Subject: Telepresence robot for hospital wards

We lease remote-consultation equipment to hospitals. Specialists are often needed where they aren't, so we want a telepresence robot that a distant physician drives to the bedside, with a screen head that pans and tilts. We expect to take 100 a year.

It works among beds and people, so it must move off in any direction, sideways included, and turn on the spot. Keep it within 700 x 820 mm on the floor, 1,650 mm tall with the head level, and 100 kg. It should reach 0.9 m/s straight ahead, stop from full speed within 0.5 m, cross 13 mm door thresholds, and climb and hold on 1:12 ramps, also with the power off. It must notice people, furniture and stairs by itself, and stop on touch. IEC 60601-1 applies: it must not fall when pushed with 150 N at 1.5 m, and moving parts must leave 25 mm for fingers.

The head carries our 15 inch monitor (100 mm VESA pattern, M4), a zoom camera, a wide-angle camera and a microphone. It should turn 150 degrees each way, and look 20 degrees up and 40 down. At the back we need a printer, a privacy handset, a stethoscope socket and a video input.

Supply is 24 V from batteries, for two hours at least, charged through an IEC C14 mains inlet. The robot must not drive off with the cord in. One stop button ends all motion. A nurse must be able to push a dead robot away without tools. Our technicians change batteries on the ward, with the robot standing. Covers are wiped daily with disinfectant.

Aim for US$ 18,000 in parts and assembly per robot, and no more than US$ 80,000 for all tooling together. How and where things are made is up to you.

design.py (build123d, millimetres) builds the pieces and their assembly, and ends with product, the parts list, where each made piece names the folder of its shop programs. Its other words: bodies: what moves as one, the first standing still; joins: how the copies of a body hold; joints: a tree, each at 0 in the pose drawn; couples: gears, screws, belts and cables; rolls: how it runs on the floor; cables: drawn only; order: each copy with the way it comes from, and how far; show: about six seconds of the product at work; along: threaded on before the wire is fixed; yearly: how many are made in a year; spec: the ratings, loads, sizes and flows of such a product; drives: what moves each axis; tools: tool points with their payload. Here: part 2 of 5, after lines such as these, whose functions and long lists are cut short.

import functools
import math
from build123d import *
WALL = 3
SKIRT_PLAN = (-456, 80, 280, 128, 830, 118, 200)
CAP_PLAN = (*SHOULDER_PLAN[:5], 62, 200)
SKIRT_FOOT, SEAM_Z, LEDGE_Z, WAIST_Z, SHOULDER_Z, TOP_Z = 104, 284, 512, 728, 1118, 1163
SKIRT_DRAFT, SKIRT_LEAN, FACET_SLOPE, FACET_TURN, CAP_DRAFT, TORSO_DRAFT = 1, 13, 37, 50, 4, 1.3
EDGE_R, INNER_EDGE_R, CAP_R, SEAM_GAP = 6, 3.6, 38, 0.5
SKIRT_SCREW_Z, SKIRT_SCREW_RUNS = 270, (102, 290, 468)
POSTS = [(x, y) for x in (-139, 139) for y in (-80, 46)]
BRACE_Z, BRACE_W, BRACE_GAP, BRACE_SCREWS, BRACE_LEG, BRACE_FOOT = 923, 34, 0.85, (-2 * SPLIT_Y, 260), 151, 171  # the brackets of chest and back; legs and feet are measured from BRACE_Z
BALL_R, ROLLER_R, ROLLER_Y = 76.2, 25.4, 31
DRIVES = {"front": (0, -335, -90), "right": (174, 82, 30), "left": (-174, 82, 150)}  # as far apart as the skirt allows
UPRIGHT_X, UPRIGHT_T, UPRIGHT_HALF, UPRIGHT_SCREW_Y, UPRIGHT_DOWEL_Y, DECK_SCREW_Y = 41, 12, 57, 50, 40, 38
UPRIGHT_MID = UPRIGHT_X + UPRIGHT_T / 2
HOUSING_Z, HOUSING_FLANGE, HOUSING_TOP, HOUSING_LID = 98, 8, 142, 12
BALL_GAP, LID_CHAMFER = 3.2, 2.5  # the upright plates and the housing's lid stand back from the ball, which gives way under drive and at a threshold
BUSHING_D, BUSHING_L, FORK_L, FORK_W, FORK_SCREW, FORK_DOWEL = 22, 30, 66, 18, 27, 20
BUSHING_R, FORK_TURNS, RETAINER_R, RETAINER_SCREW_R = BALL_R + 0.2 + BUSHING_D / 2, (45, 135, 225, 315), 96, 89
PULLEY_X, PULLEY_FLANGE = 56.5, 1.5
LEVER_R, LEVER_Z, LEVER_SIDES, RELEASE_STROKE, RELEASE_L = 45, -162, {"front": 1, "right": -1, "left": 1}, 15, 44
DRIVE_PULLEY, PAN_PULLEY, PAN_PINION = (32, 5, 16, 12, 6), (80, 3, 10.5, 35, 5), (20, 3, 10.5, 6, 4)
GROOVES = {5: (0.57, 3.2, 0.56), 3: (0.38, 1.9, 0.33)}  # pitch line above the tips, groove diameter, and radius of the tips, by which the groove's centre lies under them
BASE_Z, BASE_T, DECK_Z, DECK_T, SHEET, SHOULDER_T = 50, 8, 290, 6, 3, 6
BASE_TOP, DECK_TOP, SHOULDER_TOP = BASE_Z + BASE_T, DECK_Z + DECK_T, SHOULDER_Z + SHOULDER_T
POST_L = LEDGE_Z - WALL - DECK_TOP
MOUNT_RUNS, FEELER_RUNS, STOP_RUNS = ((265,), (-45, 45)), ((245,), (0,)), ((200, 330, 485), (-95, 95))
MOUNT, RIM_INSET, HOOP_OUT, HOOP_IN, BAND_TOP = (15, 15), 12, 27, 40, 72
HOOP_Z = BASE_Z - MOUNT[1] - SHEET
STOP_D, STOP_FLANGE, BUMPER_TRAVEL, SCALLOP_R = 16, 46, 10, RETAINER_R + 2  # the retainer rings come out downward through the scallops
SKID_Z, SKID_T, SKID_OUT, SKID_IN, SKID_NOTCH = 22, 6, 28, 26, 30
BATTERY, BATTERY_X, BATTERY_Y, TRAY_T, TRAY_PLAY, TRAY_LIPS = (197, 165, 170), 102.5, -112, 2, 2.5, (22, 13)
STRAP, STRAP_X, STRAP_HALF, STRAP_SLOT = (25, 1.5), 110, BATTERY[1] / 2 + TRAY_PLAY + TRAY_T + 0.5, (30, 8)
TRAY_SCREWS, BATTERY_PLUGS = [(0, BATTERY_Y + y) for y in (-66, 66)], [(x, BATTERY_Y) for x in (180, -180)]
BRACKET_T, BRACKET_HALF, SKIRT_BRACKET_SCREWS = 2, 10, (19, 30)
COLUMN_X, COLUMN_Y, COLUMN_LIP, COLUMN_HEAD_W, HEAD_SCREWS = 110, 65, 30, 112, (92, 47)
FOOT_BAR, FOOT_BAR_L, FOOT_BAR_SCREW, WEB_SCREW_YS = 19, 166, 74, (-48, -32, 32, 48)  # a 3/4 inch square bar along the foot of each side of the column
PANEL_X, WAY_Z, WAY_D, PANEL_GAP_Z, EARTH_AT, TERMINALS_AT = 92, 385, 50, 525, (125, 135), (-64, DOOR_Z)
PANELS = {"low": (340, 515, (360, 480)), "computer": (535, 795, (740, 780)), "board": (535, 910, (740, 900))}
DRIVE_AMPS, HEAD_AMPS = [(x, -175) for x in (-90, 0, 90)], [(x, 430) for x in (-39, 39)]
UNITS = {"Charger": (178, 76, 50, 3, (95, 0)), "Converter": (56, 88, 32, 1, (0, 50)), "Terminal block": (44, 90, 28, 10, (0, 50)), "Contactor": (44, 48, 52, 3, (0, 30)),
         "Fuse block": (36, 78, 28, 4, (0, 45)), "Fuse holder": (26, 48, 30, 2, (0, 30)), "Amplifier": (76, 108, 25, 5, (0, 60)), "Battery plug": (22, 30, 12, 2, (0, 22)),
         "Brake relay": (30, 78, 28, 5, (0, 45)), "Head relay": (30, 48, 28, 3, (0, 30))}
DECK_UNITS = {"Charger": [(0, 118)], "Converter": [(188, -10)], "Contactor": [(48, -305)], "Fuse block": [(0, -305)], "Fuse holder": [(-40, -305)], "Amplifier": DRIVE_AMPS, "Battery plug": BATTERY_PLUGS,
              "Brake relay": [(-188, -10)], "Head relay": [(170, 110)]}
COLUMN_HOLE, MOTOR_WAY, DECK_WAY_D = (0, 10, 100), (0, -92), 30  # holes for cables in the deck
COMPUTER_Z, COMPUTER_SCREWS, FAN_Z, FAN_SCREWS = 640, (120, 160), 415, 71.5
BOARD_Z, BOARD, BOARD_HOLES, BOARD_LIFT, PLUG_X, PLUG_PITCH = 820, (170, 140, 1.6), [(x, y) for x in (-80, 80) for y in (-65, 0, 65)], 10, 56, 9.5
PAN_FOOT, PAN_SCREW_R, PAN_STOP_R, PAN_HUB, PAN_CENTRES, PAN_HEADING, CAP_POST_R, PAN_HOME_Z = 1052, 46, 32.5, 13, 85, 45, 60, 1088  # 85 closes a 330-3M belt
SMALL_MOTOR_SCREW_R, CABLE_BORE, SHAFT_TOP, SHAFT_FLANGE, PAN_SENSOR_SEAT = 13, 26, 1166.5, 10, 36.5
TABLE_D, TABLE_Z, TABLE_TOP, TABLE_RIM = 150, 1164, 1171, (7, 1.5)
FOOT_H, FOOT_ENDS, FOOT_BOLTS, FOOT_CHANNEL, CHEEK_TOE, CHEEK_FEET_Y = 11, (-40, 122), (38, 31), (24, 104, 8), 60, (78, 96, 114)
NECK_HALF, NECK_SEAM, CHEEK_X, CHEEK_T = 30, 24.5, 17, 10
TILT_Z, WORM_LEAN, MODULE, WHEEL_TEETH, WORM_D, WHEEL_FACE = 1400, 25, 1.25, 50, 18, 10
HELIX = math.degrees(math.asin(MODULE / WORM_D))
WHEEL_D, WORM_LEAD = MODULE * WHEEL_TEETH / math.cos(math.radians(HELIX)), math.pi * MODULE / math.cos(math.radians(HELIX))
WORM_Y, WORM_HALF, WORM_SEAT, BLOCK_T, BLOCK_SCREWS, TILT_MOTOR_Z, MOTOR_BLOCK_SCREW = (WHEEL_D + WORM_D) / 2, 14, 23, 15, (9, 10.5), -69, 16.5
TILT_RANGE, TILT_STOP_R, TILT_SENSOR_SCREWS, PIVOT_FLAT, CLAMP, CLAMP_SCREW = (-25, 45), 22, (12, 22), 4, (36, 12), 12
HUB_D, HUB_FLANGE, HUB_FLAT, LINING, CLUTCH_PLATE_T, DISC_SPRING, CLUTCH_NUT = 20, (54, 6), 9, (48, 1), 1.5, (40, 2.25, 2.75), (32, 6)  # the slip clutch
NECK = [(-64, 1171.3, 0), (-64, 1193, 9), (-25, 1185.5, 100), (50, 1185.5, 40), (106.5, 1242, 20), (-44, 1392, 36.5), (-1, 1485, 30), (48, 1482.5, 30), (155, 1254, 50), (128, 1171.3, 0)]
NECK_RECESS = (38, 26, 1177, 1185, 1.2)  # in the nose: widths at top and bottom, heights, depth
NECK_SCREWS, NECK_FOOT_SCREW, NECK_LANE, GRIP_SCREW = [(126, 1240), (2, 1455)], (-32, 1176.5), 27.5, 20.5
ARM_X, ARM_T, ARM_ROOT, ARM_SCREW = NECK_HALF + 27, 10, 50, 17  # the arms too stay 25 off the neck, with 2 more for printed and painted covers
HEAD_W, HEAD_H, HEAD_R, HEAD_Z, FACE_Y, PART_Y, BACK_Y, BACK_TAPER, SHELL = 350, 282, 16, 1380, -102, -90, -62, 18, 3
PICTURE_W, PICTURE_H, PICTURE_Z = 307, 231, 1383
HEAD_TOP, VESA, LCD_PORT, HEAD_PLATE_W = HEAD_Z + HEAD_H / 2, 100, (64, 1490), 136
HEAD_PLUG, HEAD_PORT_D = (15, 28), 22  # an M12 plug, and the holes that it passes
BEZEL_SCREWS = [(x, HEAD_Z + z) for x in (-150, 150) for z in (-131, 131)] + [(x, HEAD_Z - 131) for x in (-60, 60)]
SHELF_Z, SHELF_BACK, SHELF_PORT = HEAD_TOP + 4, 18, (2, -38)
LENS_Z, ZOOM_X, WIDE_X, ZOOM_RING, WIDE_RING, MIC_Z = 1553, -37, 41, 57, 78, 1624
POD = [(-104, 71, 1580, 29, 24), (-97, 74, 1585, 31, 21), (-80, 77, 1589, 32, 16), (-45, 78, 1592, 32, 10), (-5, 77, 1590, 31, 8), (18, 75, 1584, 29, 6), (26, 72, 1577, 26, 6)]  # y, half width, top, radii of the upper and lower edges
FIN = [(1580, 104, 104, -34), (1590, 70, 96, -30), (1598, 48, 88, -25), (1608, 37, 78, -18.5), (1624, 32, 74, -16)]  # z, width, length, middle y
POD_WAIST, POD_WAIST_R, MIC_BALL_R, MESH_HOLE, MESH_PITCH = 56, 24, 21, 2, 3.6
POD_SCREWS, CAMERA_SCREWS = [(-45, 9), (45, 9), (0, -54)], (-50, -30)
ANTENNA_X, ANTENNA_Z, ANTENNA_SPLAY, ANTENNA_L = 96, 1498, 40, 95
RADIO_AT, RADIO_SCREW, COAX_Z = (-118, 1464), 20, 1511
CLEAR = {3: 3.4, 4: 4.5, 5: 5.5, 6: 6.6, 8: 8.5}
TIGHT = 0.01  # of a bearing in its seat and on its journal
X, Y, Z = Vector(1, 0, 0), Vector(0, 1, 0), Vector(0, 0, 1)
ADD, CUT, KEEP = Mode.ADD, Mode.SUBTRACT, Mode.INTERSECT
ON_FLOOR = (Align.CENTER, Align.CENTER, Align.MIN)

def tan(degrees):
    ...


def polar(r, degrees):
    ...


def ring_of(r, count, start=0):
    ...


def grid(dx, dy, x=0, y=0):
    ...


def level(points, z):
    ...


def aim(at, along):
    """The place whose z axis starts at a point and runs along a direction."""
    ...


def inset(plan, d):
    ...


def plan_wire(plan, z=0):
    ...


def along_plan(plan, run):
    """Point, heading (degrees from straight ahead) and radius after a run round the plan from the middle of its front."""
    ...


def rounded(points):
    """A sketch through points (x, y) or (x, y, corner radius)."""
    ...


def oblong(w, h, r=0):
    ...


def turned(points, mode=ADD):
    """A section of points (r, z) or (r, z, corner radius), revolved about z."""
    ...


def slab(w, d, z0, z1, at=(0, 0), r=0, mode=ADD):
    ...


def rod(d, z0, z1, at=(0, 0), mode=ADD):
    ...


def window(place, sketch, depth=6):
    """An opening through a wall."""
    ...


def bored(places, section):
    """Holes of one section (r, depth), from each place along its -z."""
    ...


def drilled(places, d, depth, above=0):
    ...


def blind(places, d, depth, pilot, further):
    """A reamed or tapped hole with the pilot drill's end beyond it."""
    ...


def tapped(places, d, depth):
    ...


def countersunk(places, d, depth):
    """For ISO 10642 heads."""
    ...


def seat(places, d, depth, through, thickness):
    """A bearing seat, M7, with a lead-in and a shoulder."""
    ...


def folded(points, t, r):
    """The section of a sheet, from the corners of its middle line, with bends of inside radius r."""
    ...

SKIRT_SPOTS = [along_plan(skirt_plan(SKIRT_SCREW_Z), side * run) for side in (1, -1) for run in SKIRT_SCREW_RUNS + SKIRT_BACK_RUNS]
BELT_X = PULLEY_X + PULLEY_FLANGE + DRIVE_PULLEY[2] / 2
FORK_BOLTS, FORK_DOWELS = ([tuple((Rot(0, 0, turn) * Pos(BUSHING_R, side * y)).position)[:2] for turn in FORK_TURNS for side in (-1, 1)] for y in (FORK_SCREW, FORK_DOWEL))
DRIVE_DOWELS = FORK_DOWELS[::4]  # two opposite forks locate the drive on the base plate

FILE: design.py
UPRIGHT_BOLTS, UPRIGHT_DOWELS = grid(2 * UPRIGHT_MID, 2 * UPRIGHT_SCREW_Y), grid(2 * UPRIGHT_MID, 2 * UPRIGHT_DOWEL_Y)


def make_ball_housing():
    flange, under, mouth = HOUSING_Z + HOUSING_FLANGE, HOUSING_TOP - HOUSING_LID, 56
    with BuildPart() as p:
        turned([(78, HOUSING_Z), (100, HOUSING_Z), (100, flange), (84, flange, 1), (84, HOUSING_TOP - 1), (83, HOUSING_TOP),
                (mouth, HOUSING_TOP), (mouth, under + LID_CHAMFER), (mouth + LID_CHAMFER, under), (78, under, 1)])
        drilled(level(FORK_BOLTS, flange), CLEAR[5], HOUSING_FLANGE)
        drilled(level(FORK_DOWELS, flange), 3, HOUSING_FLANGE)
        drilled(level(UPRIGHT_BOLTS, HOUSING_TOP), CLEAR[6], HOUSING_LID)
        drilled(level(UPRIGHT_DOWELS, HOUSING_TOP), 4, HOUSING_LID)
    return p.part


FORK_HOLES = [aim((side * FORK_DOWEL, 0, z - BALL_R), out) for z, out in ((HOUSING_Z, Z), (BASE_TOP, -Z)) for side in (-1, 1)]


def make_bushing_fork():
    """Dowelled under the housing, which sets its roller 0.2 off the ball; the origin is on its roller's axis, which runs along x."""
    foot, top, gap = BASE_TOP - BALL_R, HOUSING_Z - BALL_R, BUSHING_L / 2 + 0.2
    half = [(FORK_L / 2, top), (FORK_L / 2, foot), (gap, foot), (gap, 16, 4.5)]
    with BuildPart() as p:
        extrude(Plane.XZ * rounded(half + [(-x, *more) for x, *more in half[::-1]]), FORK_W / 2, both=True)
        drilled(level([(-FORK_SCREW, 0), (FORK_SCREW, 0)], top), CLEAR[5], top - foot)
        drilled([aim((FORK_L / 2, 0, 0), X)], 6, FORK_L)
        blind(FORK_HOLES, 3, 6, 2.8, 0.5)
    return p.part


def make_bushing_roller():
    with BuildPart() as p:
        turned([(3.1, -BUSHING_L / 2), (BUSHING_D / 2, -BUSHING_L / 2, 3), (BUSHING_D / 2, BUSHING_L / 2, 3), (3.1, BUSHING_L / 2)])
    return p.part


def make_retainer_ring():
    """Keeps the ball in when the robot is lifted; its lip stands 1 mm off the ball and scrapes dirt away."""
    with BuildPart() as p:
        turned([(73.5, BASE_Z), (RETAINER_R, BASE_Z), (RETAINER_R, BASE_Z - 6), (82, BASE_Z - 6), (66, BASE_Z - 22), (60, BASE_Z - 22), (68, BASE_Z - 11)])
        drilled(level(ring_of(RETAINER_SCREW_R, 4), BASE_Z), CLEAR[4], 6)
    return p.part


def tip_radius(pulley):
    return pulley[0] * pulley[1] / 2 / math.pi - GROOVES[pulley[1]][0]


def groove_centres(pulley):
    """Half a pitch off the set screw, whose hole then runs through the middle of a tooth."""
    return ring_of(tip_radius(pulley) - GROOVES[pulley[1]][2], pulley[0], 90 + 180 / pulley[0])


def flange_radius(pulley):
    return tip_radius(pulley) + 0.6 * pulley[1]


def pulley_blank(pulley):
    """Teeth from z = 0 up, one flange under them; mating pulleys face each other, so that the belt is caught."""
    r, face, bore = tip_radius(pulley), pulley[2], pulley[3] / 2 + 0.01
    turned([(bore + 0.3, -PULLEY_FLANGE), (flange_radius(pulley), -PULLEY_FLANGE), (flange_radius(pulley), 0), (r, 0), (r, face), (bore + 0.3, face), (bore, face - 0.3), (bore, 0.3 - PULLEY_FLANGE)])


def tooth_outline(pulley):
    """Round grooves that open outward into rounded tips."""
    tip, (_, d, r), half = tip_radius(pulley), GROOVES[pulley[1]], 180 / pulley[0]
    turn = 2 * math.degrees(math.asin((d / 2 + r) / 2 / (tip - r)))  # from a groove's centre to the centres of its two tip radii
    groove, centre, land = Vector(tip - r, 0), Vector(polar(tip - r, turn)), Vector(polar(tip, turn))
    blend = groove + (centre - groove).normalized() * d / 2
    shoulder = [blend, centre + (blend + land - centre * 2).normalized() * r, land]
    other = [Vector(p.X, -p.Y) for p in shoulder[::-1]]
    pitch = [Edge.make_three_point_arc(*arc) for arc in (other, (other[2], (tip - r - d / 2, 0), blend), shoulder, (land, polar(tip, half), polar(tip, 2 * half - turn)))]
    return Face(Wire([Rot(0, 0, 90 + (2 * k + 1) * half) * edge for k in range(pulley[0]) for edge in pitch]))


def toothed(pulley):
    pulley_blank(pulley)
    extrude(Face(Wire.make_circle(flange_radius(pulley))) - tooth_outline(pulley), pulley[2], dir=Z, mode=CUT)
    drilled([aim((0, tip_radius(pulley), pulley[2] / 2), Y)], pulley[4], tip_radius(pulley))


def make_drive_pulley():
    with BuildPart() as p:
        toothed(DRIVE_PULLEY)
    return p.part


# ---------------------------------------------------------------- frame
DRIVE_AT = {name: Pos(x, y) * Rot(0, 0, turn) for name, (x, y, turn) in DRIVES.items()}


def in_drives(points):
    return [tuple((at * Pos(*p)).position)[:2] for at in DRIVE_AT.values() for p in points]


def round_the_rim(runs, back, inward):
    flanks = [along_plan(SKIRT_PLAN, side * run) for side in (-1, 1) for run in runs]
    return [tuple(point + polar(inward, heading + 90))[:2] for point, heading, _ in flanks] + [(x, SKIRT_PLAN[6] - inward) for x in back]


MOUNTS, FEELERS, STOPS = round_the_rim(*MOUNT_RUNS, RIM_INSET), round_the_rim(*FEELER_RUNS, HOOP_IN), round_the_rim(*STOP_RUNS, RIM_INSET)
BASE_TAPS = {4: in_drives(ring_of(RETAINER_SCREW_R, 4)) + MOUNTS + TRAY_SCREWS, 5: in_drives(FORK_BOLTS), 8: STOPS}


def plate(outline, t, holes, taps):
    """A flat plate on z = 0, with plain holes (x, y, d) and tapped holes by size."""
    circles = [Wire.make_circle(d / 2, Plane((x, y, 0))) for x, y, d in holes + [(x, y, d) for d, points in taps.items() for x, y in points]]
    extrude(Face(outline, circles), t, dir=Z)


def make_base_plate():
    with BuildPart() as p:
        plate(plan_wire(inset(SKIRT_PLAN, -2)), BASE_T, [(x, y, 2 * BALL_R + 3.6) for x, y, _ in DRIVES.values()] + [(*at, 3) for at in in_drives(DRIVE_DOWELS)] + [(*at, 8) for at in FEELERS], BASE_TAPS)
        for at in grid(2 * STRAP_X, 2 * STRAP_HALF + STRAP_SLOT[1], 0, BATTERY_Y):
            slab(*STRAP_SLOT, 0, BASE_T, at, 2, CUT)
    return p.part


def scalloped(outside, inside, t, holes):
    """A flat ring along the skirt's plan, cut back round the three balls."""
    plate(plan_wire(inset(SKIRT_PLAN, -outside)), t, holes, {})
    extrude(Face(plan_wire(inset(SKIRT_PLAN, inside))), t, dir=Z, mode=CUT)
    drilled(level([(x, y) for x, y, _ in DRIVES.values()], t), 2 * SCALLOP_R, t)


def make_bumper_hoop():
    """Floats 10 mm each way on four rubber mounts of 5 N/mm. Its inner edge half covers each of three analogue sensors: 2 mm either way (40 N) stops the robot,
    and so does a sensor that is dead, fouled or unplugged."""
    with BuildPart() as p:
        scalloped(HOOP_OUT, HOOP_IN, SHEET, [(x, y, CLEAR[4]) for x, y in MOUNTS] + [(x, y, STOP_D + 2 * BUMPER_TRAVEL) for x, y in STOPS])
    return p.part


BAND_H = BAND_TOP - HOOP_Z - SHEET


def make_bumper_band():
    """A rolled strip, TIG-stitched inside to the hoop's rim: it backs the rubber, and a tread of 400 N between two stops asks 25 MPa of the angle that the two make."""
    with BuildPart() as p:
        extrude(Face(plan_wire(inset(SKIRT_PLAN, -HOOP_OUT))), BAND_H, dir=Z)
        extrude(Face(plan_wire(inset(SKIRT_PLAN, SHEET - HOOP_OUT))), BAND_H, dir=Z, mode=CUT)
        slab(SEAM_GAP, 100, 0, BAND_H, (0, SKIRT_PLAN[6]), mode=CUT)  # the root gap of its butt weld
    return p.part


def make_bumper_stop():
    """Takes a collision on its shank and a tread on its flange, and spaces the skid ring from the base plate."""
    foot, bore = SKID_Z + SKID_T, CLEAR[8] / 2
    with BuildPart() as p:
        turned([(bore, foot), (STOP_FLANGE / 2, foot), (STOP_FLANGE / 2, HOOP_Z - 1.5), (STOP_D / 2, HOOP_Z - 1.5, 1), (STOP_D / 2, BASE_Z), (bore, BASE_Z)])
    return p.part


def make_skid_ring():
    """The lowest fixed part, 22 mm off the floor, so that a 13 mm threshold passes under it, even on a slant. Its edge lies as far out as the bumper's travel allows,
    and catches the robot when it is shoved: with the steel base plate low in it, it then holds 162 N at 1.5 m, where IEC 60601-1 asks 150. The notches clear the nuts of the floating hoop."""
    with BuildPart() as p:
        scalloped(SKID_OUT, SKID_IN, SKID_T, [])
        with BuildSketch():
            for mount, inward in zip(MOUNTS, round_the_rim(*MOUNT_RUNS, HOOP_IN)):
                SlotCenterPoint(inward, mount, SKID_NOTCH)
        extrude(amount=SKID_T, mode=CUT)
        countersunk([aim((*at, 0), -Z) for at in STOPS], 8, SKID_T)
    return p.part


def make_battery_tray():
    """A lip on each of its four sides; those at the ends are low, for the batteries to slide over."""
    length, width = BATTERY_X + BATTERY[0] / 2, BATTERY[1] / 2
    with BuildPart() as p:
        for plane, half, across, lip in ((Plane.YZ, width, length - 14, TRAY_LIPS[0]), (Plane.XZ, length, width - 30, TRAY_LIPS[1])):
            edge = half + TRAY_PLAY + TRAY_T / 2
            extrude(plane * folded([(-edge, lip), (-edge, TRAY_T / 2), (edge, TRAY_T / 2), (edge, lip)], TRAY_T, TRAY_T), across, both=True)
        drilled(level([(x, y - BATTERY_Y) for x, y in TRAY_SCREWS], TRAY_T), CLEAR[4], TRAY_T)
    return p.part


# a bracket's origin lies on the deck's underside, and its edges meet the skirt's curved inner face; y points inward
SKIRT_BRACKETS = [Pos(point + polar(WALL + 0.05 + BRACKET_HALF ** 2 / (2 * (r - WALL)), heading + 90) + Z * DECK_Z) * Rot(0, 0, heading) for point, heading, r in SKIRT_SPOTS]
BRACKET_NUT = Pos(0, 0, SKIRT_SCREW_Z - DECK_Z) * Rot(90 - SKIRT_DRAFT, 0, 0)


def make_skirt_bracket():
    lean = lambda z: (BRACKET_T / 2 + (z + DECK_Z - SKIRT_SCREW_Z) * tan(SKIRT_DRAFT), z)
    with BuildPart() as p:
        extrude(Plane.YZ * folded([lean(-27), lean(-BRACKET_T / 2), (38, -BRACKET_T / 2)], BRACKET_T, 6), BRACKET_HALF, both=True)
        drilled([BRACKET_NUT], 5.4, BRACKET_T + 1, 1)
        drilled(level([(0, y) for y in SKIRT_BRACKET_SCREWS], 0), CLEAR[4], BRACKET_T)
    return p.part


def unit_bolts(name, places):
    dx, dy = UNITS[name][4]
    return [(x + side * dx, y + side * dy) for x, y in places for side in (-1, 1)]


DECK_BOLTS, COLUMN_BOLTS = in_drives([(UPRIGHT_MID, side * DECK_SCREW_Y) for side in (-1, 1)]), grid(2 * COLUMN_X + FOOT_BAR, 2 * FOOT_BAR_SCREW)
UNIT_BOLTS, DECK_WAYS = [at for name, places in DECK_UNITS.items() for at in unit_bolts(name, places)], [MOTOR_WAY, *FEELERS[:2]]
BRACKET_BOLTS = [tuple((at * Pos(0, y)).position)[:2] for at in SKIRT_BRACKETS for y in SKIRT_BRACKET_SCREWS]
ADJUSTERS = [tuple((at * Pos(UPRIGHT_X + LEVER_Z, LEVER_SIDES[name] * LEVER_R)).position)[:2] for name, at in DRIVE_AT.items()]  # each over the tip of a brake's lever
DECK_TAPS = {4: UNIT_BOLTS + BRACKET_BOLTS + [EARTH_AT], 6: COLUMN_BOLTS + ADJUSTERS}


def make_deck():
    with BuildPart() as p:
        plate(plan_wire(inset(SKIRT_PLAN, 13)), DECK_T, [COLUMN_HOLE] + [(*at, d) for points, d in ((DECK_WAYS, DECK_WAY_D), (DECK_BOLTS, CLEAR[6]), (POSTS, CLEAR[5] + 0.7)) for at in points], DECK_TAPS)
        for at in BATTERY_PLUGS:
            slab(*(size + 1 for size in UNITS["Battery plug"][:2]), 0, DECK_T, at, 2, CUT)
    return p.part


def make_cover_post():
    with BuildPart() as p:
        rod(12, 0, POST_L)
        tapped([Pos(0, 0, POST_L), Rot(180, 0, 0)], 5, 14)
    return p.part


COLUMN_NUTS = [aim((PANEL_X, side * (COLUMN_Y - SHEET), z), Y * -side) for side in (-1, 1) for z in sorted({z for _, _, rows in PANELS.values() for z in rows})]
COLUMN_TOP_NUTS = [aim((HEAD_SCREWS[0], side * HEAD_SCREWS[1], SHOULDER_Z - SHEET), -Z) for side in (-1, 1)]
# three to a row, of which each side of the column uses the two under its cover bracket
COLUMN_SIDE_NUTS = [aim((COLUMN_X - SHEET, k * BRACE_SCREWS[0], BRACE_Z + end * BRACE_FOOT), -X) for end in (-1, 1) for k in (-1, 0, 1)]
WEB_SCREWS = [aim((COLUMN_X - SHEET, y, DECK_TOP + FOOT_BAR / 2), -X) for y in WEB_SCREW_YS]
FOOT_BAR_HOLES, FOOT_BAR_TAPS = level([(0, side * FOOT_BAR_SCREW) for side in (-1, 1)], FOOT_BAR), [aim((-FOOT_BAR / 2, y, FOOT_BAR / 2), -X) for y in WEB_SCREW_YS]


def make_column_side():
    """A channel that stands on the deck with its whole section, with a head turned in."""
    web, lip, edge = COLUMN_X - SHEET / 2, COLUMN_X - COLUMN_LIP, COLUMN_Y - SHEET / 2
    with BuildPart() as p:
        extrude(Pos(0, 0, DECK_TOP) * folded([(lip, -edge), (web, -edge), (web, edge), (lip, edge)], SHEET, SHEET), SHOULDER_Z - DECK_TOP - 10, dir=Z)
        extrude(Plane.XZ * folded([(web, DECK_TOP), (web, SHOULDER_Z - SHEET / 2), (lip, SHOULDER_Z - SHEET / 2)], SHEET, SHEET), COLUMN_HEAD_W / 2, both=True)
        drilled([aim((COLUMN_X, 0, WAY_Z), X)], WAY_D, SHEET)
        drilled(COLUMN_NUTS + COLUMN_SIDE_NUTS, 5.4, SHEET)
        drilled(COLUMN_TOP_NUTS, 6.4, SHEET)
        drilled(WEB_SCREWS, CLEAR[6], SHEET)
    return p.part


def make_foot_bar():
    """Screwed to the outside of a column's web, and at its ends to the deck; the origin lies under its middle."""
    with BuildPart() as p:
        slab(FOOT_BAR, FOOT_BAR_L, 0, FOOT_BAR)
        drilled(FOOT_BAR_HOLES, CLEAR[6], FOOT_BAR)
        drilled(FOOT_BAR_TAPS, 6, FOOT_BAR)
    return p.part


HEAD_AMP_BOLTS, FAN_BOLTS, TERMINAL_BOLTS = unit_bolts("Amplifier", HEAD_AMPS), grid(FAN_SCREWS, FAN_SCREWS, 0, FAN_Z), unit_bolts("Terminal block", [TERMINALS_AT])
BOARD_BOLTS = [(x, BOARD_Z + y) for x, y in BOARD_HOLES]


def panel_screws(name):
    return [(side * PANEL_X, z) for side in (-1, 1) for z in PANELS[name][2]]


def panel(name, holes):
    """A panel of the column: x across, y up."""
    foot, top, _ = PANELS[name]
    plate((Pos(0, (top + foot) / 2) * oblong(2 * COLUMN_X - 12, top - foot, 6)).wire(), SHEET, [(*at, CLEAR[4]) for at in panel_screws(name)] + holes, {})


def make_front_panel():
    with BuildPart() as p:
        panel("low", [(*at, 5.4) for at in HEAD_AMP_BOLTS])
    return p.part


def make_rear_panel():
    with BuildPart() as p:
        panel("low", [(*at, 5.4) for at in FAN_BOLTS + TERMINAL_BOLTS] + [(0, FAN_Z, 76)])
    return p.part


def make_computer_carrier():
    with BuildPart() as p:
        panel("computer", [(*at, CLEAR[4]) for at in grid(*COMPUTER_SCREWS, 0, COMPUTER_Z)])
    return p.part


def make_board_carrier():
    with BuildPart() as p:
        panel("board", [(*at, 4.2) for at in BOARD_BOLTS])
    return p.part


def make_motion_board():
    with BuildPart() as p:
        plate(oblong(*BOARD[:2], 3).wire(), BOARD[2], [(x, y, 3.2) for x, y in BOARD_HOLES], {})
    return p.part


PAN_MOTOR_AT = polar(PAN_CENTRES, PAN_HEADING)
SHOULDER_BOLTS = grid(2 * HEAD_SCREWS[0], 2 * HEAD_SCREWS[1])
SHOULDER_TAPS = {4: ring_of(CAP_POST_R, 4)}
SHOULDER_HOLES = {CLEAR[5]: SHOULDER_BOLTS + ring_of(PAN_SCREW_R, 4)}


def make_shoulder_plate():
    """Carries the pan drive; the slots under the cap's lip let the warm air out."""
    with BuildPart() as p:
        plate(plan_wire(inset(CAP_PLAN, WALL + 1.2)), SHOULDER_T, [(0, 0, 76.4), (*PAN_MOTOR_AT, 40)] + [(*at, d) for d, points in SHOULDER_HOLES.items() for at in points], SHOULDER_TAPS)
        extrude([f for k in range(-7, 8) for f in (Pos(15 * k, 158) * oblong(8, 62, 3)).faces()], SHOULDER_T, dir=Z, mode=CUT)
    return p.part


# ---------------------------------------------------------------- pan drive
# The belt runs under the housing, and comes off downward once the back cover is off and the head's cables are unplugged.
PAN_PLATE_SCREWS, PAN_PLATE_Z = ring_of(PAN_STOP_R, 4, PAN_HEADING), PAN_FOOT - SHOULDER_T


def make_pan_housing():
    """Two 6907 bearings, 35 x 55 x 10; between them the home sensor looks at the shaft."""
    a, b, r = PAN_FOOT, SHOULDER_TOP, (55 - TIGHT) / 2
    with BuildPart() as p:
        turned([(28, a), (38, a), (38, SHOULDER_Z - 10), (52, SHOULDER_Z - 10), (52, SHOULDER_Z), (38, SHOULDER_Z), (38, b - 0.5), (37.5, b), (28, b), (r, b - 0.5), (r, b - 10), (25, b - 10), (25, a + 10), (r, a + 10), (r, a + 0.5)])
        drilled(level(ring_of(PAN_SCREW_R, 4), SHOULDER_Z), 5, 10)
        tapped([aim((*at, a), -Z) for at in PAN_PLATE_SCREWS], 4, 9)
        blind([aim((0, PAN_STOP_R, a), -Z)], 4, 7, 3.8, 0.5)
        slab(30, 4, PAN_HOME_Z - 8, PAN_HOME_Z + 8, (0, PAN_SENSOR_SEAT + 2), mode=CUT)  # for the sensor's lock nut
        drilled([aim((0, PAN_SENSOR_SEAT, PAN_HOME_Z), Y)], 8, 15)
    return p.part

def make_pan_plate():
    """Carries the motor, which slides 1 mm each way to tension the belt; x runs toward it, and z = 0 is the underside."""
    with BuildPart() as p:
        with BuildSketch():
            turn = math.degrees(math.acos((39 - 19) / PAN_CENTRES))
            Circle(39)
            Polygon(*(Vector(x, 0) + polar(r, side * turn) for x, r, side in ((0, 39, -1), (PAN_CENTRES, 19, -1), (PAN_CENTRES, 19, 1), (0, 39, 1))), align=None)
            Circle(25, mode=CUT)
            with Locations((PAN_CENTRES, 0)):
                Circle(19)
                SlotCenterToCenter(2, 16.2, mode=CUT)
                Rectangle(20, 7, align=(Align.MIN, Align.CENTER), mode=CUT)  # lets the motor's shaft out
                with Locations(*ring_of(SMALL_MOTOR_SCREW_R, 4, 45)):
                    SlotCenterToCenter(2, CLEAR[3], mode=CUT)
        extrude(amount=SHOULDER_T)
        countersunk([aim((*at, 0), -Z) for at in ring_of(PAN_STOP_R, 4)], 4, SHOULDER_T)
        drilled([Pos(*polar(PAN_STOP_R, 90 - PAN_HEADING), SHOULDER_T)], 4, SHOULDER_T)
    return p.part


PAN_PULLEY_Z, PAN_FLAT = PAN_FOOT - PAN_HUB, 16.5
PAN_BELT_Z, PAN_NUT_Z = PAN_PULLEY_Z - PAN_PULLEY[2] / 2, PAN_PULLEY_Z - PAN_PULLEY[2]
PAN_THREAD = (PAN_NUT_Z - 13, PAN_NUT_Z - 1)


def make_pan_shaft():
    """Hollow for the head's cables; M35 x 1.5 for a GUK 7 lock nut."""
    foot, relief = PAN_THREAD
    with BuildPart() as p:
        turned([(CABLE_BORE / 2, foot + 1), (CABLE_BORE / 2 + 1, foot), (16.5, foot), (17.5, foot + 1), (17.5, relief), (16.3, relief), (16.3, relief + 3), (17.5, relief + 3), (17.5, SHOULDER_TOP), (20.5, SHOULDER_TOP), (20.5, SHAFT_TOP - SHAFT_FLANGE),
                (29, SHAFT_TOP - SHAFT_FLANGE), (29, SHAFT_TOP), (17.95, SHAFT_TOP), (17.95, SHAFT_TOP + 2.5), (17.45, SHAFT_TOP + 3), (CABLE_BORE / 2 + 1, SHAFT_TOP + 3), (CABLE_BORE / 2, SHAFT_TOP + 2)])
        drilled(level(grid(*FOOT_BOLTS), SHAFT_TOP), CLEAR[4], SHAFT_FLANGE)
        slab(20, 2, PAN_BELT_Z - 3, PAN_BELT_Z + 3, (0, PAN_FLAT + 1), mode=CUT)
        bored([aim((0, 17.5, PAN_HOME_Z), Y)], [(2.5, 0), (2.5, 1.5), (0, 1.5 + 2.5 * tan(20))])  # the home sensor's mark
    return p.part


def pan_hub():
    turned([(17.81, -PAN_HUB), (20.5, -PAN_HUB), (20.5, -PULLEY_FLANGE), (18, -PULLEY_FLANGE), (18, 0), (17.51, 0), (17.51, 0.3 - PAN_HUB)])


STOP_PIN_AT = (0, -PAN_STOP_R)  # meets the pin under the housing at 173 degrees either way


def make_pan_pulley():
    with BuildPart() as p:
        toothed(PAN_PULLEY)
        pan_hub()
        drilled([Pos(*STOP_PIN_AT, PAN_PULLEY[2])], 4, PAN_PULLEY[2] + PULLEY_FLANGE)
    return p.part


def make_pan_pinion():
    with BuildPart() as p:
        toothed(PAN_PINION)
    return p.part


def make_turntable():
    """Hides the cap's screws and closes its hole as a labyrinth."""
    rim, step_z = TABLE_D / 2 - TABLE_RIM[0], TABLE_TOP - TABLE_RIM[1]
    with BuildPart() as p:
        turned([(18, SHAFT_TOP), (66, SHAFT_TOP), (66, TABLE_Z), (TABLE_D / 2, TABLE_Z), (TABLE_D / 2, step_z, 3), (rim, step_z), (rim, TABLE_TOP, 0.8), (18, TABLE_TOP)])
        drilled(level(grid(*FOOT_BOLTS), TABLE_TOP), CLEAR[4], 6)
    return p.part


# ---------------------------------------------------------------- neck and tilt drive
FOOT_TOP, CHEEK_OUT = TABLE_TOP + FOOT_H, CHEEK_X + CHEEK_T
WORM = Pos(0, 0, TILT_Z) * Rot(WORM_LEAN, 0, 0) * Pos(0, WORM_Y, 0)
WORM_BLOCKS = [WORM * Rot(0, turn, 0) * Pos(0, 0, WORM_SEAT) for turn in (0, 180)]
MOTOR_BLOCK, GRIP = WORM * Pos(0, 0, TILT_MOTOR_Z), WORM * Pos(0, 0, 8)
# the frame of the wheel and its clutch: z along the tilt axis, x toward the worm
PIVOT = Pos(0, 0, TILT_Z) * Rot(WORM_LEAN, 0, 0) * Plane.YZ.location
TILT_SENSOR = PIVOT * Pos(0, -TILT_STOP_R, CHEEK_X) * Rot(180, 0, 0)
TILT_SENSOR_BOLTS = [TILT_SENSOR * Pos(0, y) for y in TILT_SENSOR_SCREWS]
BLOCK_TAPS = [(at * Pos(0, side * y, z)).position for at, y, z in [*((b, *BLOCK_SCREWS) for b in WORM_BLOCKS), (MOTOR_BLOCK, MOTOR_BLOCK_SCREW, 4)] for side in (-1, 1)] + [(GRIP * Pos(0, GRIP_SCREW, CHEEK_T / 2)).position]
CHEEK_SCREWS = [(p.Y, p.Z) for p in BLOCK_TAPS]
CHEEK_FEET = {side: [(side * (CHEEK_X + CHEEK_T / 2), y) for y in CHEEK_FEET_Y] for side in (-1, 1)}


def on_sides(x, points, sides=(-1, 1)):
    """Places at points (y, z) of the faces that look outward at a distance from the middle."""
    return [aim((side * x, y, z), X * side) for side in sides for y, z in points]


def make_neck_foot():
    """Thin, so that a finger has room under the screen; the cables lie in its channel, and the cheeks stand on its back half."""
    (front, back), (width, end, depth) = FOOT_ENDS, FOOT_CHANNEL
    with BuildPart() as p:
        slab(2 * CHEEK_OUT, back - front, TABLE_TOP, FOOT_TOP, (0, (front + back) / 2))
        rod(CABLE_BORE, TABLE_TOP, FOOT_TOP, mode=CUT)
        slab(width, end, FOOT_TOP - depth, FOOT_TOP, (0, end / 2), 6.5, CUT)
        slab(width, CABLE_BORE, FOOT_TOP - depth, FOOT_TOP, (0, CABLE_BORE / 2), mode=CUT)
        drilled(level(grid(*FOOT_BOLTS), FOOT_TOP), 4, FOOT_H)
        countersunk([aim((*at, TABLE_TOP), -Z) for side in (-1, 1) for at in CHEEK_FEET[side]], 4, FOOT_H)
        tapped(on_sides(CHEEK_OUT, [NECK_FOOT_SCREW]), 3, 9)
    return p.part


def neck_outline(less):
    """The neck's side view, made smaller all round; its foot stays open."""
    runs = [(Vector(b[:2]) - Vector(a[:2])).normalized() for a, b in zip(NECK, NECK[1:])]
    foot = NECK[0][1] if less == 0 else TABLE_TOP
    corners = [(Vector(p[:2]) - Z.cross(u + v) * (less / (1 + u.dot(v))), max(p[2] + math.copysign(less, u.cross(v).Z), 1)) for p, u, v in zip(NECK[1:], runs, runs[1:])]
    first, last = (c + run * ((foot - c.Y) / run.Y) for c, run in ((corners[0][0], runs[0]), (corners[-1][0], runs[-1])))
    return rounded([(last.X, foot), *((c.X, c.Y, r) for c, r in corners[::-1]), (first.X, foot)])


def cheek(side):
    extrude(Plane.YZ.offset(side * CHEEK_X) * neck_outline(6.5), CHEEK_T, dir=X * side)
    slab(100, 400, TABLE_Z, FOOT_TOP, mode=CUT)
    slab(100, 200, TABLE_Z, FOOT_TOP + 20, (0, CHEEK_TOE - 100), mode=CUT)
    seat([aim((side * CHEEK_X, 0, TILT_Z), X * -side)], 28, 8, 22, CHEEK_T)
    countersunk(on_sides(CHEEK_OUT, CHEEK_SCREWS, [side]), 4, CHEEK_T)
    drilled(on_sides(CHEEK_OUT, NECK_SCREWS, [side]), 3, CHEEK_T)
    tapped([aim((*at, FOOT_TOP), -Z) for at in CHEEK_FEET[side]], 4, 16)
    if side > 0:
        drilled(TILT_SENSOR_BOLTS, 3, CHEEK_T)
        with BuildSketch(mode=Mode.PRIVATE) as slot:  # the hub's stop pin runs in this slot, which ends 3 degrees past the range
            SlotArc(Edge.make_three_point_arc(*(polar(TILT_STOP_R, 90 + a) for a in (TILT_RANGE[0] - 2, 0, TILT_RANGE[1] + 2))), 7)
        window(Pos(CHEEK_X, 0, TILT_Z) * Plane.YZ.location, slot.sketch, CHEEK_T)


def make_left_cheek():
    with BuildPart() as p:
        cheek(-1)
    return p.part


def make_right_cheek():
    with BuildPart() as p:
        cheek(1)
    return p.part


BLOCK_HOLES = on_sides(CHEEK_X, [(side * BLOCK_SCREWS[0], BLOCK_SCREWS[1]) for side in (-1, 1)])


def make_worm_block():
    """A 608 bearing, good for 680 N of thrust; the clutch lets 480 N through."""
    with BuildPart() as p:
        slab(2 * CHEEK_X, 28, 0, BLOCK_T)
        seat([Rot(180, 0, 0)], 22, 7, 15, BLOCK_T)
        tapped(BLOCK_HOLES, 4, 8)
    return p.part


MOTOR_BLOCK_HOLES = on_sides(CHEEK_X, [(side * MOTOR_BLOCK_SCREW, 4) for side in (-1, 1)])


def make_motor_block():
    with BuildPart() as p:
        slab(2 * CHEEK_X, 42, 0, 8)
        rod(16.1, 0, 8, mode=CUT)
        drilled(level(ring_of(SMALL_MOTOR_SCREW_R, 4, 45), 8), CLEAR[3], 8)
        tapped(MOTOR_BLOCK_HOLES, 4, 8)
    return p.part


HEAD_CABLES, GRIP_HOLES = {"screen": (3.5, 7), "head": (-5.5, 5)}, on_sides(CHEEK_X, [(GRIP_SCREW, CHEEK_T / 2)])  # x in the neck, diameter


def make_cord_grip():
    """The head's cables snap into it from behind, plugs and all."""
    with BuildPart() as p:
        slab(2 * CHEEK_X, 18, 0, CHEEK_T, (0, GRIP_SCREW + 4))
        for x, d in HEAD_CABLES.values():
            rod(d - 0.2, 0, CHEEK_T, (x, NECK_LANE), CUT)
            slab(0.75 * d, 10, 0, CHEEK_T, (x, NECK_LANE + 5), mode=CUT)
        tapped(GRIP_HOLES, 4, 8)
    return p.part


WORM_ROOT, WORM_TIP, WORM_END, WORM_FLAT, WORM_PIN_Z = WORM_D / 2 - 1.25 * MODULE, WORM_D / 2 + MODULE, -48, 3.5, -18


def make_worm_shaft():
    with BuildPart() as p:
        turned([(0, WORM_END), (3.5, WORM_END), (4, WORM_END + 0.5), (4, WORM_HALF), (6, WORM_HALF), (6, WORM_SEAT), (4, WORM_SEAT), (4, WORM_SEAT + 7.5), (3.5, WORM_SEAT + 8), (0, WORM_SEAT + 8)])
        slab(8, 2, WORM_END + 1, WORM_END + 7, (0, WORM_FLAT + 1), mode=CUT)
        drilled([aim((4, 0, WORM_PIN_Z), X)], 3, 9, 1)
    return p.part


def make_worm():
    """Bought with its wheel. One start, right hand; at 4 degrees of lead it locks itself."""
    half = lambda r: WORM_LEAD / 4 + 0.04 + (r - WORM_D / 2) * tan(20)
    section = Plane.XZ * rounded([(WORM_ROOT, -half(WORM_ROOT)), (WORM_TIP + 0.3, -half(WORM_TIP + 0.3)), (WORM_TIP + 0.3, half(WORM_TIP + 0.3)), (WORM_ROOT, half(WORM_ROOT))])
    turn = Solid.sweep(section.face(), Wire([Edge.make_helix(WORM_LEAD, WORM_LEAD, WORM_D / 2)]), is_frenet=True)
    with BuildPart() as p:
        turned([(4.01, WORM_HALF), (WORM_TIP - 2, WORM_HALF), (WORM_TIP, WORM_HALF - 2), (WORM_TIP, 2 - WORM_HALF), (WORM_TIP - 2, -WORM_HALF), (7, -WORM_HALF), (7, 1 - WORM_SEAT), (6, -WORM_SEAT), (4.01, -WORM_SEAT)])
        drilled([aim((7, 0, WORM_PIN_Z), X)], 3, 15, 1)
        for k in range(-4, 4):
            add(Pos(0, 0, k * WORM_LEAD) * Rot(0, 0, -90) * turn, mode=CUT, clean=False)
    return p.part


WHEEL_BACKLASH = 0.05


def make_worm_wheel():
    """Throated: tips and roots wrap the worm, and the teeth thicken toward both faces."""
    r, pressure = WHEEL_D / 2, math.atan(tan(20) / math.cos(math.radians(HELIX)))
    base, involute, step = r * math.cos(pressure), lambda a: math.tan(a) - a, 360 / WHEEL_TEETH

    def gap(z):
        root, thicker = WORM_Y - math.sqrt((WORM_TIP + 0.25 * MODULE) ** 2 - z ** 2), 0.7 * tan(20) * (WORM_D / 2 - math.sqrt(WORM_D ** 2 / 4 - z ** 2))
        turn, half = math.degrees(WORM_LEAD * math.asin(2 * z / WORM_D) / math.tau / r), (math.pi * MODULE / 4 - WHEEL_BACKLASH / 2 + thicker) / r
        flank = [(q, math.degrees(half + involute(pressure) - involute(math.acos(base / q)))) for q in (root + (r + 1.6 * MODULE - root) * k / 3 for k in range(4))]
        sides = [[Vector(*polar(q, turn + edge + way * a), z) for q, a in flank] for edge, way in ((0, 1), (step, -1))]
        return Wire([Edge.make_spline(sides[0]), Edge.make_line(sides[0][-1], sides[1][-1]), Edge.make_spline(sides[1][::-1]), Edge.make_line(sides[1][0], sides[0][0])])
    cutter = Solid.make_loft([gap(k * WHEEL_FACE * 0.26) for k in range(-2, 3)])
    with BuildPart() as p:
        rod(WHEEL_D + 3 * MODULE, -WHEEL_FACE / 2, WHEEL_FACE / 2)
        Torus(WORM_Y, WORM_D / 2 - MODULE, mode=CUT)
        rod(HUB_D + 0.04, -WHEEL_FACE / 2, WHEEL_FACE / 2, mode=CUT)
        add([Rot(0, 0, k * step) * cutter for k in range(WHEEL_TEETH)], mode=CUT)
    return p.part


# The wheel is held between two linings by a disc spring at 4 kN. It slips at 15 N m, so that a hand on the head neither dents the teeth nor stays caught.
HUB_FACE = WHEEL_FACE / 2 + LINING[1]
CLUTCH_SPRING_Z = -HUB_FACE - CLUTCH_PLATE_T
HUB_MARK, HUB_STOP = (0, -TILT_STOP_R), polar(TILT_STOP_R, 90 - WORM_LEAN)


def make_clutch_hub():
    """Pinned to the pivot pin, between the two bearings; M20 x 1 for a KM 4 nut, and a flat for the clutch plate."""
    flange, back = HUB_FLANGE[0] / 2, HUB_FACE + HUB_FLANGE[1]
    half = [(HUB_D / 2, CHEEK_X - 1.5), (HUB_D / 2 - 0.5, CHEEK_X - 1), (8.3, CHEEK_X - 1), (8.3, CHEEK_X), (6.01, CHEEK_X)]
    with BuildPart() as p:
        turned([(HUB_D / 2, HUB_FACE), (flange, HUB_FACE), (flange, back), (HUB_D / 2, back)] + half + [(r, -z) for r, z in half[::-1]])
        slab(HUB_D, 2, -CHEEK_X, -HUB_FACE, (0, HUB_FLAT + 1), mode=CUT)
        drilled([aim((HUB_D / 2, 0, 0), X)], 5, HUB_D + 1, 1)
        drilled([Pos(*HUB_STOP, back)], 6, HUB_FLANGE[1])
        drilled([Pos(*HUB_MARK, back)], 5, HUB_FLANGE[1])  # the home sensor's mark
    return p.part


def make_clutch_plate():
    with BuildPart() as p:
        rod(LINING[0], 0, CLUTCH_PLATE_T)
        rod(HUB_D + 0.2, 0, CLUTCH_PLATE_T, mode=CUT)
        slab(HUB_D, 2, 0, CLUTCH_PLATE_T, (0, HUB_FLAT + 1.1))
    return p.part


PIN_END, ARM_MID, FLAT_MID, NOTCH_Y = ARM_X + ARM_T, ARM_X + ARM_T / 2, ARM_X + 5.8, 0.5 - PIVOT_FLAT
CROSS_PIN = aim((*polar(6, WORM_LEAN), 0), (*polar(1, WORM_LEAN), 0))


def make_pivot_pin():
    with BuildPart() as p:
        turned([(0, -PIN_END), (5.5, -PIN_END), (6, 0.5 - PIN_END), (6, PIN_END - 0.5), (5.5, PIN_END), (0, PIN_END)])
        for side in (-1, 1):
            slab(12, 4, side * FLAT_MID - 6, side * FLAT_MID + 6, (0, -PIVOT_FLAT - 2), mode=CUT)
        drilled([CROSS_PIN], 5, 13, 1)
    return p.part


def make_head_arm():
    """Drawn flat: x runs backward from the pivot, y up. It hooks over the pin, so that the head lifts off whole, and ends there."""
    front, end = BACK_Y - SHELL, CLAMP[0] / 2
    half = [(front, ARM_ROOT / 2), (front + 15, ARM_ROOT / 2, 12), (-30, end, 12)]
    with BuildPart() as p:
        extrude(rounded(half + [(end, end, 8), (end, NOTCH_Y), (-end - 0.5, NOTCH_Y), (-end - 0.5, -end, 3)] + [(x, -y, *r) for x, y, *r in half[::-1]]), ARM_T / 2, both=True)
        with BuildSketch():
            with Locations((0, -6)):
                SlotOverall(24, 12.2, rotation=90)
        extrude(amount=ARM_T, both=True, mode=CUT)
        tapped([aim((side * CLAMP_SCREW, NOTCH_Y, 0), -Y) for side in (-1, 1)], 5, 11)
        tapped([aim((front, side * ARM_SCREW, 0), -X) for side in (-1, 1)], 4, 10)
    return p.part


def make_arm_clamp():
    """Drawn up against the pin's flat with 8 kN, it holds 40 N m; z = 0 bears on the flat."""
    with BuildPart() as p:
        slab(ARM_T, CLAMP[0], -CLAMP[1], 0)
        drilled([Pos(0, side * CLAMP_SCREW) for side in (-1, 1)], CLEAR[5], CLAMP[1])
    return p.part


def facing_back(points, y):
    return [aim((x, y, z), Y) for x, z in points]


VESA_HOLES = grid(VESA, VESA, 0, HEAD_Z)  # VESA 100
ARM_SEATS = [aim((x, BACK_Y - SHELL - SHEET, z), -Y) for x, z in grid(2 * ARM_MID, 2 * ARM_SCREW, 0, TILT_Z)]
CAMERA_BOLTS = [(x, y) for x in (ZOOM_X, WIDE_X) for y in CAMERA_SCREWS]
HUB_BOLTS, RADIO_BOLTS = [(x, 4) for x in (-25, 25)], [(RADIO_AT[0] + side * RADIO_SCREW, RADIO_AT[1]) for side in (-1, 1)]


def make_head_plate():
    """Carries the screen, and the cameras on its shelf."""
    y, z = BACK_Y - SHELL - SHEET / 2, SHELF_Z - SHEET / 2
    with BuildPart() as p:
        extrude(Plane.YZ * folded([(y, HEAD_Z - 62), (y, z), (SHELF_BACK, z)], SHEET, SHEET), HEAD_PLATE_W / 2, both=True)
        drilled(facing_back(VESA_HOLES, BACK_Y - SHELL), CLEAR[4], SHEET)
        window(Pos(LCD_PORT[0] + HEAD_PORT_D / 2, y, LCD_PORT[1]) * Plane.XZ.location, oblong(2 * HEAD_PORT_D, HEAD_PORT_D, 8), SHEET)  # a notch for the screen's plug
        countersunk(ARM_SEATS, 4, SHEET)
        drilled(level(POD_SCREWS + CAMERA_BOLTS + HUB_BOLTS, SHELF_Z), CLEAR[3], SHEET)
        drilled([Pos(*SHELF_PORT, SHELF_Z)], HEAD_PORT_D, SHEET)
    return p.part


# ---------------------------------------------------------------- shells of neck and head: sintered nylon, painted
def neck_cover(x0, x1):
    """The part of the neck's shell between two planes; the seam runs along the right-hand edge."""
    with BuildPart(mode=Mode.PRIVATE) as outside:
        extrude(Plane.YZ * neck_outline(0), NECK_HALF, both=True)
        fillet(outside.faces().filter_by(Axis.X).edges().filter_by(lambda e: e.center().Z > TABLE_TOP + 1), 5)
    add(outside.part)
    slab(x1 - x0, 400, TABLE_Z, HEAD_TOP, ((x0 + x1) / 2, 0), mode=KEEP)
    for less, half in ((SHELL, NECK_SEAM), (SHELL + 2, CHEEK_OUT)):
        extrude(Plane.YZ * neck_outline(less), half, both=True, mode=CUT)
    slab(2 * CHEEK_OUT, FOOT_ENDS[1] - FOOT_ENDS[0] + 1, TABLE_Z, FOOT_TOP + 0.4, (0, sum(FOOT_ENDS) / 2), mode=CUT)
    wide, narrow, low, high, depth = NECK_RECESS
    extrude(Plane.XZ.offset(-NECK[0][0]) * rounded([(-narrow / 2, low, 1), (narrow / 2, low, 1), (wide / 2, high, 1), (-wide / 2, high, 1)]), depth, dir=Y, mode=CUT)
    drilled(on_sides(NECK_HALF, [(0, TILT_Z)]), 14, SHELL)
    countersunk(on_sides(NECK_HALF, [NECK_FOOT_SCREW, *NECK_SCREWS]), 3, SHELL)
    window(WORM * Pos(0, NECK_LANE - 1, 48), rounded([(-12, -7, 6), (NECK_SEAM, -7), (NECK_SEAM, 7), (-12, 7, 6)]), 20)  # the head's cables leave here; it is open to the seam


def make_left_neck_cover():
    with BuildPart() as p:
        neck_cover(-NECK_HALF, NECK_SEAM - 0.3)
    return p.part


def make_right_neck_cover():
    with BuildPart() as p:
        neck_cover(NECK_SEAM, NECK_HALF)
    return p.part


def head_layer(less, y0, y1, mode=ADD, taper=0):
    """The head's outline, made smaller all round, between two depths; its sides draw in by taper degrees."""
    loft([Plane.XZ.offset(-y) * Pos(0, HEAD_Z) * oblong(HEAD_W - 2 * less - 2 * (y - y0) * tan(taper), HEAD_H - 2 * less, HEAD_R - less) for y in (y0, y1)], ruled=True, mode=mode)


def make_bezel():
    with BuildPart() as p:
        head_layer(0, FACE_Y, PART_Y - 0.2)
        fillet(p.faces().sort_by(Axis.Y)[0].edges(), 4)
        head_layer(SHELL, FACE_Y + SHELL, PART_Y, CUT)
        loft([Plane.XZ.offset(-y) * Pos(0, PICTURE_Z) * oblong(PICTURE_W + grow, PICTURE_H + grow, 1 + grow / 2) for y, grow in ((FACE_Y, 5), (FACE_Y + SHELL, 0))], mode=CUT)
        extrude(Plane.XZ.offset(-FACE_Y) * Pos(0, HEAD_Z - HEAD_H / 2 + 14) * oblong(176, 14, 3), 0.6, dir=Y, mode=CUT)  # recess for the name plate
        with Locations(*facing_back(BEZEL_SCREWS, FACE_Y + SHELL)):
            Cylinder(4, BACK_Y - FACE_Y - 2 * SHELL, align=ON_FLOOR)
        drilled(facing_back(BEZEL_SCREWS, BACK_Y - SHELL), 2.3, 10)
    return p.part


def make_back_shell():
    with BuildPart() as p:
        head_layer(0, PART_Y, BACK_Y, taper=BACK_TAPER)
        fillet(p.faces().sort_by(Axis.Y)[-1].edges(), 6)
        head_layer(SHELL, PART_Y, BACK_Y - SHELL, CUT, BACK_TAPER)
        slab(HEAD_PLATE_W + 1, 8, HEAD_TOP - SHELL, HEAD_TOP, (0, BACK_Y - SHELL), mode=CUT)
        for side in (-1, 1):
            window(Pos(side * ARM_MID, BACK_Y, TILT_Z) * Plane.XZ.location, oblong(ARM_T + 1, ARM_ROOT + 1), SHELL)
            for k in range(6):  # vents
                window(Pos(side * (95 + 10 * k), BACK_Y, HEAD_Z) * Plane.XZ.location, oblong(3.5, 120, 1.5), SHELL)
        for points, d in ((VESA_HOLES, CLEAR[4]), (BEZEL_SCREWS + RADIO_BOLTS, CLEAR[3]), ([LCD_PORT], HEAD_PORT_D), ([RADIO_AT], HEAD_PLUG[0] + 1), ([(side * ANTENNA_X, ANTENNA_Z) for side in (-1, 1)], CLEAR[6])):
            drilled(facing_back(points, BACK_Y), d, SHELL)
    return p.part


POD_Z = HEAD_TOP + 0.4


def pod_body(wall):
    rows = [(y + wall * ((k == 0) - (k == len(POD) - 1)), half - wall, top - wall, r - wall, low - wall) for k, (y, half, top, r, low) in enumerate(POD)]
    return Solid.make_loft([(Plane.XZ.offset(-y) * rounded([(-half, POD_Z + wall, low), (half, POD_Z + wall, low), (half, top, r), (-half, top, r)])).wire() for y, half, top, r, low in rows])


def make_camera_pod():
    """Two lens barrels that blend into one waisted face, a domed vent on each side, and a fin that sweeps up to the microphone."""
    front, wall, barrels = POD[0][0], 2.5, ((ZOOM_X, ZOOM_RING + 12), (WIDE_X, WIDE_RING + 1))
    with BuildPart() as face:
        with BuildSketch(Plane.XZ.offset(-front - 10)) as s:
            add(Pos((ZOOM_X + WIDE_X) / 2, LENS_Z) * oblong(WIDE_X - ZOOM_X, POD_WAIST))
            add([Pos(x, LENS_Z) * Circle(d / 2, mode=Mode.PRIVATE) for x, d in barrels])
            fillet(s.vertices().filter_by_position(Axis.X, ZOOM_X, WIDE_X), POD_WAIST_R)
        extrude(amount=12)
        fillet(face.edges().group_by(Axis.Y)[0], 3)
    with BuildPart() as vent:
        with BuildSketch(Plane.YZ.offset(70)):
            with Locations((-28, LENS_Z + 1)):
                Ellipse(27, 21)
        extrude(amount=14)
        fillet(vent.edges().group_by(Axis.X)[-1], 6)
    with BuildPart() as p:
        add(pod_body(0))
        loft([Pos(0, y, z) * oblong(w, length, min(w, length) * 0.45) for z, w, length, y in FIN])
        revolve(Pos(0, 0, MIC_Z) * rounded([(0, -58), (18, -58, 2), (18, 26, 16), (0, 26)]), Axis((0, 0, MIC_Z), Y))
        for x, d in barrels:
            revolve(Pos(x, 0, LENS_Z) * rounded([(0, front + 10), (d / 2, front + 10), (d / 2, front + 14, 20), (d / 2 - 9, front + 50), (0, front + 50)]), Axis((x, 0, LENS_Z), Y))
        add(face.part)
        slab(200, 200, POD_Z - 20, POD_Z, (0, -30), mode=CUT)
        add([vent.part, vent.part.mirror(Plane.YZ)])
        add(pod_body(wall) - [Pos(*at, SHELF_Z) * Solid.make_cylinder(4.5, 80) for at in POD_SCREWS], mode=CUT)
        slab(HEAD_PLATE_W + 4, 90, POD_Z - 1, SHELF_Z, (0, -24), mode=CUT)
        for x in (ZOOM_X, WIDE_X):  # the pod goes down over the cameras and the hub
            slab(47, 82, POD_Z - 1, LENS_Z - 12, (x, CAMERA_BACK - 40), mode=CUT)
            slab(33, 10, POD_Z - 1, LENS_Z, (x, CAMERA_BACK - 82), mode=CUT)
        for side, z in ((side, z) for side in (-1, 1) for z in (-9, 0, 9)):
            window(Pos(side * 78, -28, LENS_Z + 1 + z) * Plane.YZ.location, oblong(36 - abs(z), 3, 1.4), 8)
        drilled([aim((x, front - 2, LENS_Z), -Y) for x in (ZOOM_X, WIDE_X)], 40.2, 6)
        drilled([aim((0, -58, MIC_Z), -Y)], 22.2, 70)
        slab(20, 50, 1570, MIC_Z, (0, -14), 8, CUT)
        drilled([aim((*at, SHELF_Z), -Z) for at in POD_SCREWS], 2.3, 10)
    return p.part


def lens_ring(d, length, step=0):
    """z runs forward from the pod's face; the spigot is bonded in the pod, and the glass in the mouth."""
    rim = [(d / 2 - 2, length), (d / 2 - 2, length - step)] if step else []
    turned([(18, -4), (20, -4), (20, 0), (d / 2 - 1, 0), (d / 2, 1), (d / 2, length, 1), *rim, (d / 2 - 4, length - step), (d / 2 - 4, length - 5), (d / 2 - 6, length - 5), (18, 1)])


RING_L = {"zoom": 9, "wide": 20}


def make_zoom_ring():
    with BuildPart() as p:
        lens_ring(ZOOM_RING, RING_L["zoom"])
    return p.part


def make_wide_ring():
    with BuildPart() as p:
        lens_ring(WIDE_RING, RING_L["wide"], 2)
    return p.part


# ---------------------------------------------------------------- bought parts, modelled simply
def hexagon(flats, z0, z1, mode=ADD):
    with BuildSketch(Plane.XY.offset(z0), mode=Mode.PRIVATE) as s:
        RegularPolygon(flats / 2, 6, major_radius=False)
    extrude(s.sketch, z1 - z0, mode=mode)


@functools.cache
def make_screw(standard, d, length):
    shank = [(0, -length), (0.38 * d, -length), (d / 2, 0.12 * d - length)]
    head, top, socket = {"ISO4762": (1.5 * d + 1, d, 0.55 * d), "ISO7380": (1.9 * d, 0.55 * d, 0.35 * d), "ISO10642": (2.24 * d, 0, 0.4 * d), "ISO4026": (d, 0, 0.4 * d), "ROD": (d, 0, 0), "TAPPING": (1.9 * d, 0.83 * d, 0.4 * d)}[standard]
    with BuildPart() as p:
        if standard == "ISO4762":
            turned(shank + [(d / 2, 0), (head / 2, 0), (head / 2, 0.9 * top), (0.45 * head, top), (0, top)])
        elif standard == "ISO7380":
            turned(shank + [(d / 2, 0), (head / 2, 0), (head / 2, 0.15 * top), (0.45 * head, 0.45 * top), (0.22 * head, top), (0, top)])
        elif standard == "ISO10642":
            turned(shank + [(d / 2, (d - head) / 2), (head / 2, 0), (0, 0)])
        elif standard == "TAPPING":
            turned([(0, -length), (0.1 * d, -length), (d / 2, 0.8 * d - length), (d / 2, 0), (head / 2, 0), (head / 2, 0.55 * top), (0.32 * head, top), (0, top)])
        else:
            turned(shank + [(d / 2, 0), (0, 0)])
        if socket:
            hexagon((0.8 if standard == "ISO4762" else 0.55) * d, top - socket, top, CUT)
    return p.part


@functools.cache
def make_sleeve(bore, outside, length):
    """A bearing's ring, or an insert."""
    with BuildPart() as p:
        rod(outside, min(length, 0), max(length, 0))
        rod(bore, min(length, 0), max(length, 0), mode=CUT)
    return p.part


def make_ring(size, ring):
    bore, race, outside, width = BEARINGS[size]
    return make_sleeve(bore, race, width) if ring == "inner" else make_sleeve(race + 0.2, outside, width)


@functools.cache
def make_dowel(d, length):
    with BuildPart() as p:
        turned([(0, 0), (0.4 * d, 0), (d / 2, 0.1 * d), (d / 2, length - 0.1 * d), (0.4 * d, length), (0, length)])
    return p.part


@functools.cache
def make_nut(d, flats, height):
    with BuildPart() as p:
        hexagon(flats, 0, height)
        rod(d, 0, height, mode=CUT)
    return p.part


def make_nylon_nut(d, flats, hexagon_h, height):
    with BuildPart() as p:
        hexagon(flats, 0, hexagon_h)
        turned([(0, hexagon_h), (0.47 * flats, hexagon_h), (0.4 * flats, height), (0, height)])
        rod(d, 0, height, mode=CUT)
    return p.part


def make_earth_terminal():
    with BuildPart() as p:
        rod(9, 0, 1)
        slab(8, 4, 0, 1, (6, 0))
        slab(6, 4, 0, 4, (10, 0))
        rod(4.3, 0, 1, mode=CUT)
    return p.part


def make_clinch_nut(d, shank, outside):
    with BuildPart() as p:
        turned([(d / 2, -0.9), (shank / 2, -0.9), (shank / 2, 0), (outside / 2, 0), (outside / 2, 2), (d / 2, 2)])
    return p.part


def make_bush(hole, t):
    """Lines a cable hole in a plate; z = 0 bears on the plate."""
    r = hole / 2
    with BuildPart() as p:
        turned([(r - 1, -t - 1), (r - 0.3, -t - 1), (r, -t), (r, 0), (r + 1.5, 0), (r + 1.5, 1.2), (r - 1, 1.2)])
    return p.part


SOCKET_H = 6


def sockets(places):
    """Keyed sockets with their plugs in."""
    extrude([f for at in places for f in (at * rounded([(-6, -6), (6, -6), (6, 3), (3, 6), (-6, 6)])).faces()], SOCKET_H)


def make_ball():
    with BuildPart() as p:
        Sphere(BALL_R)
    return p.part


DRIVE_MOTOR_L, DRIVE_SHAFT_END = 178, BELT_X + 9.5 - UPRIGHT_X
MOTOR_PORTS = {name: Pos(x, 0, -DRIVE_MOTOR_L) * Rot(180, 0, 0) for name, x in (("power", -14), ("brake", 2), ("encoder", 18))}
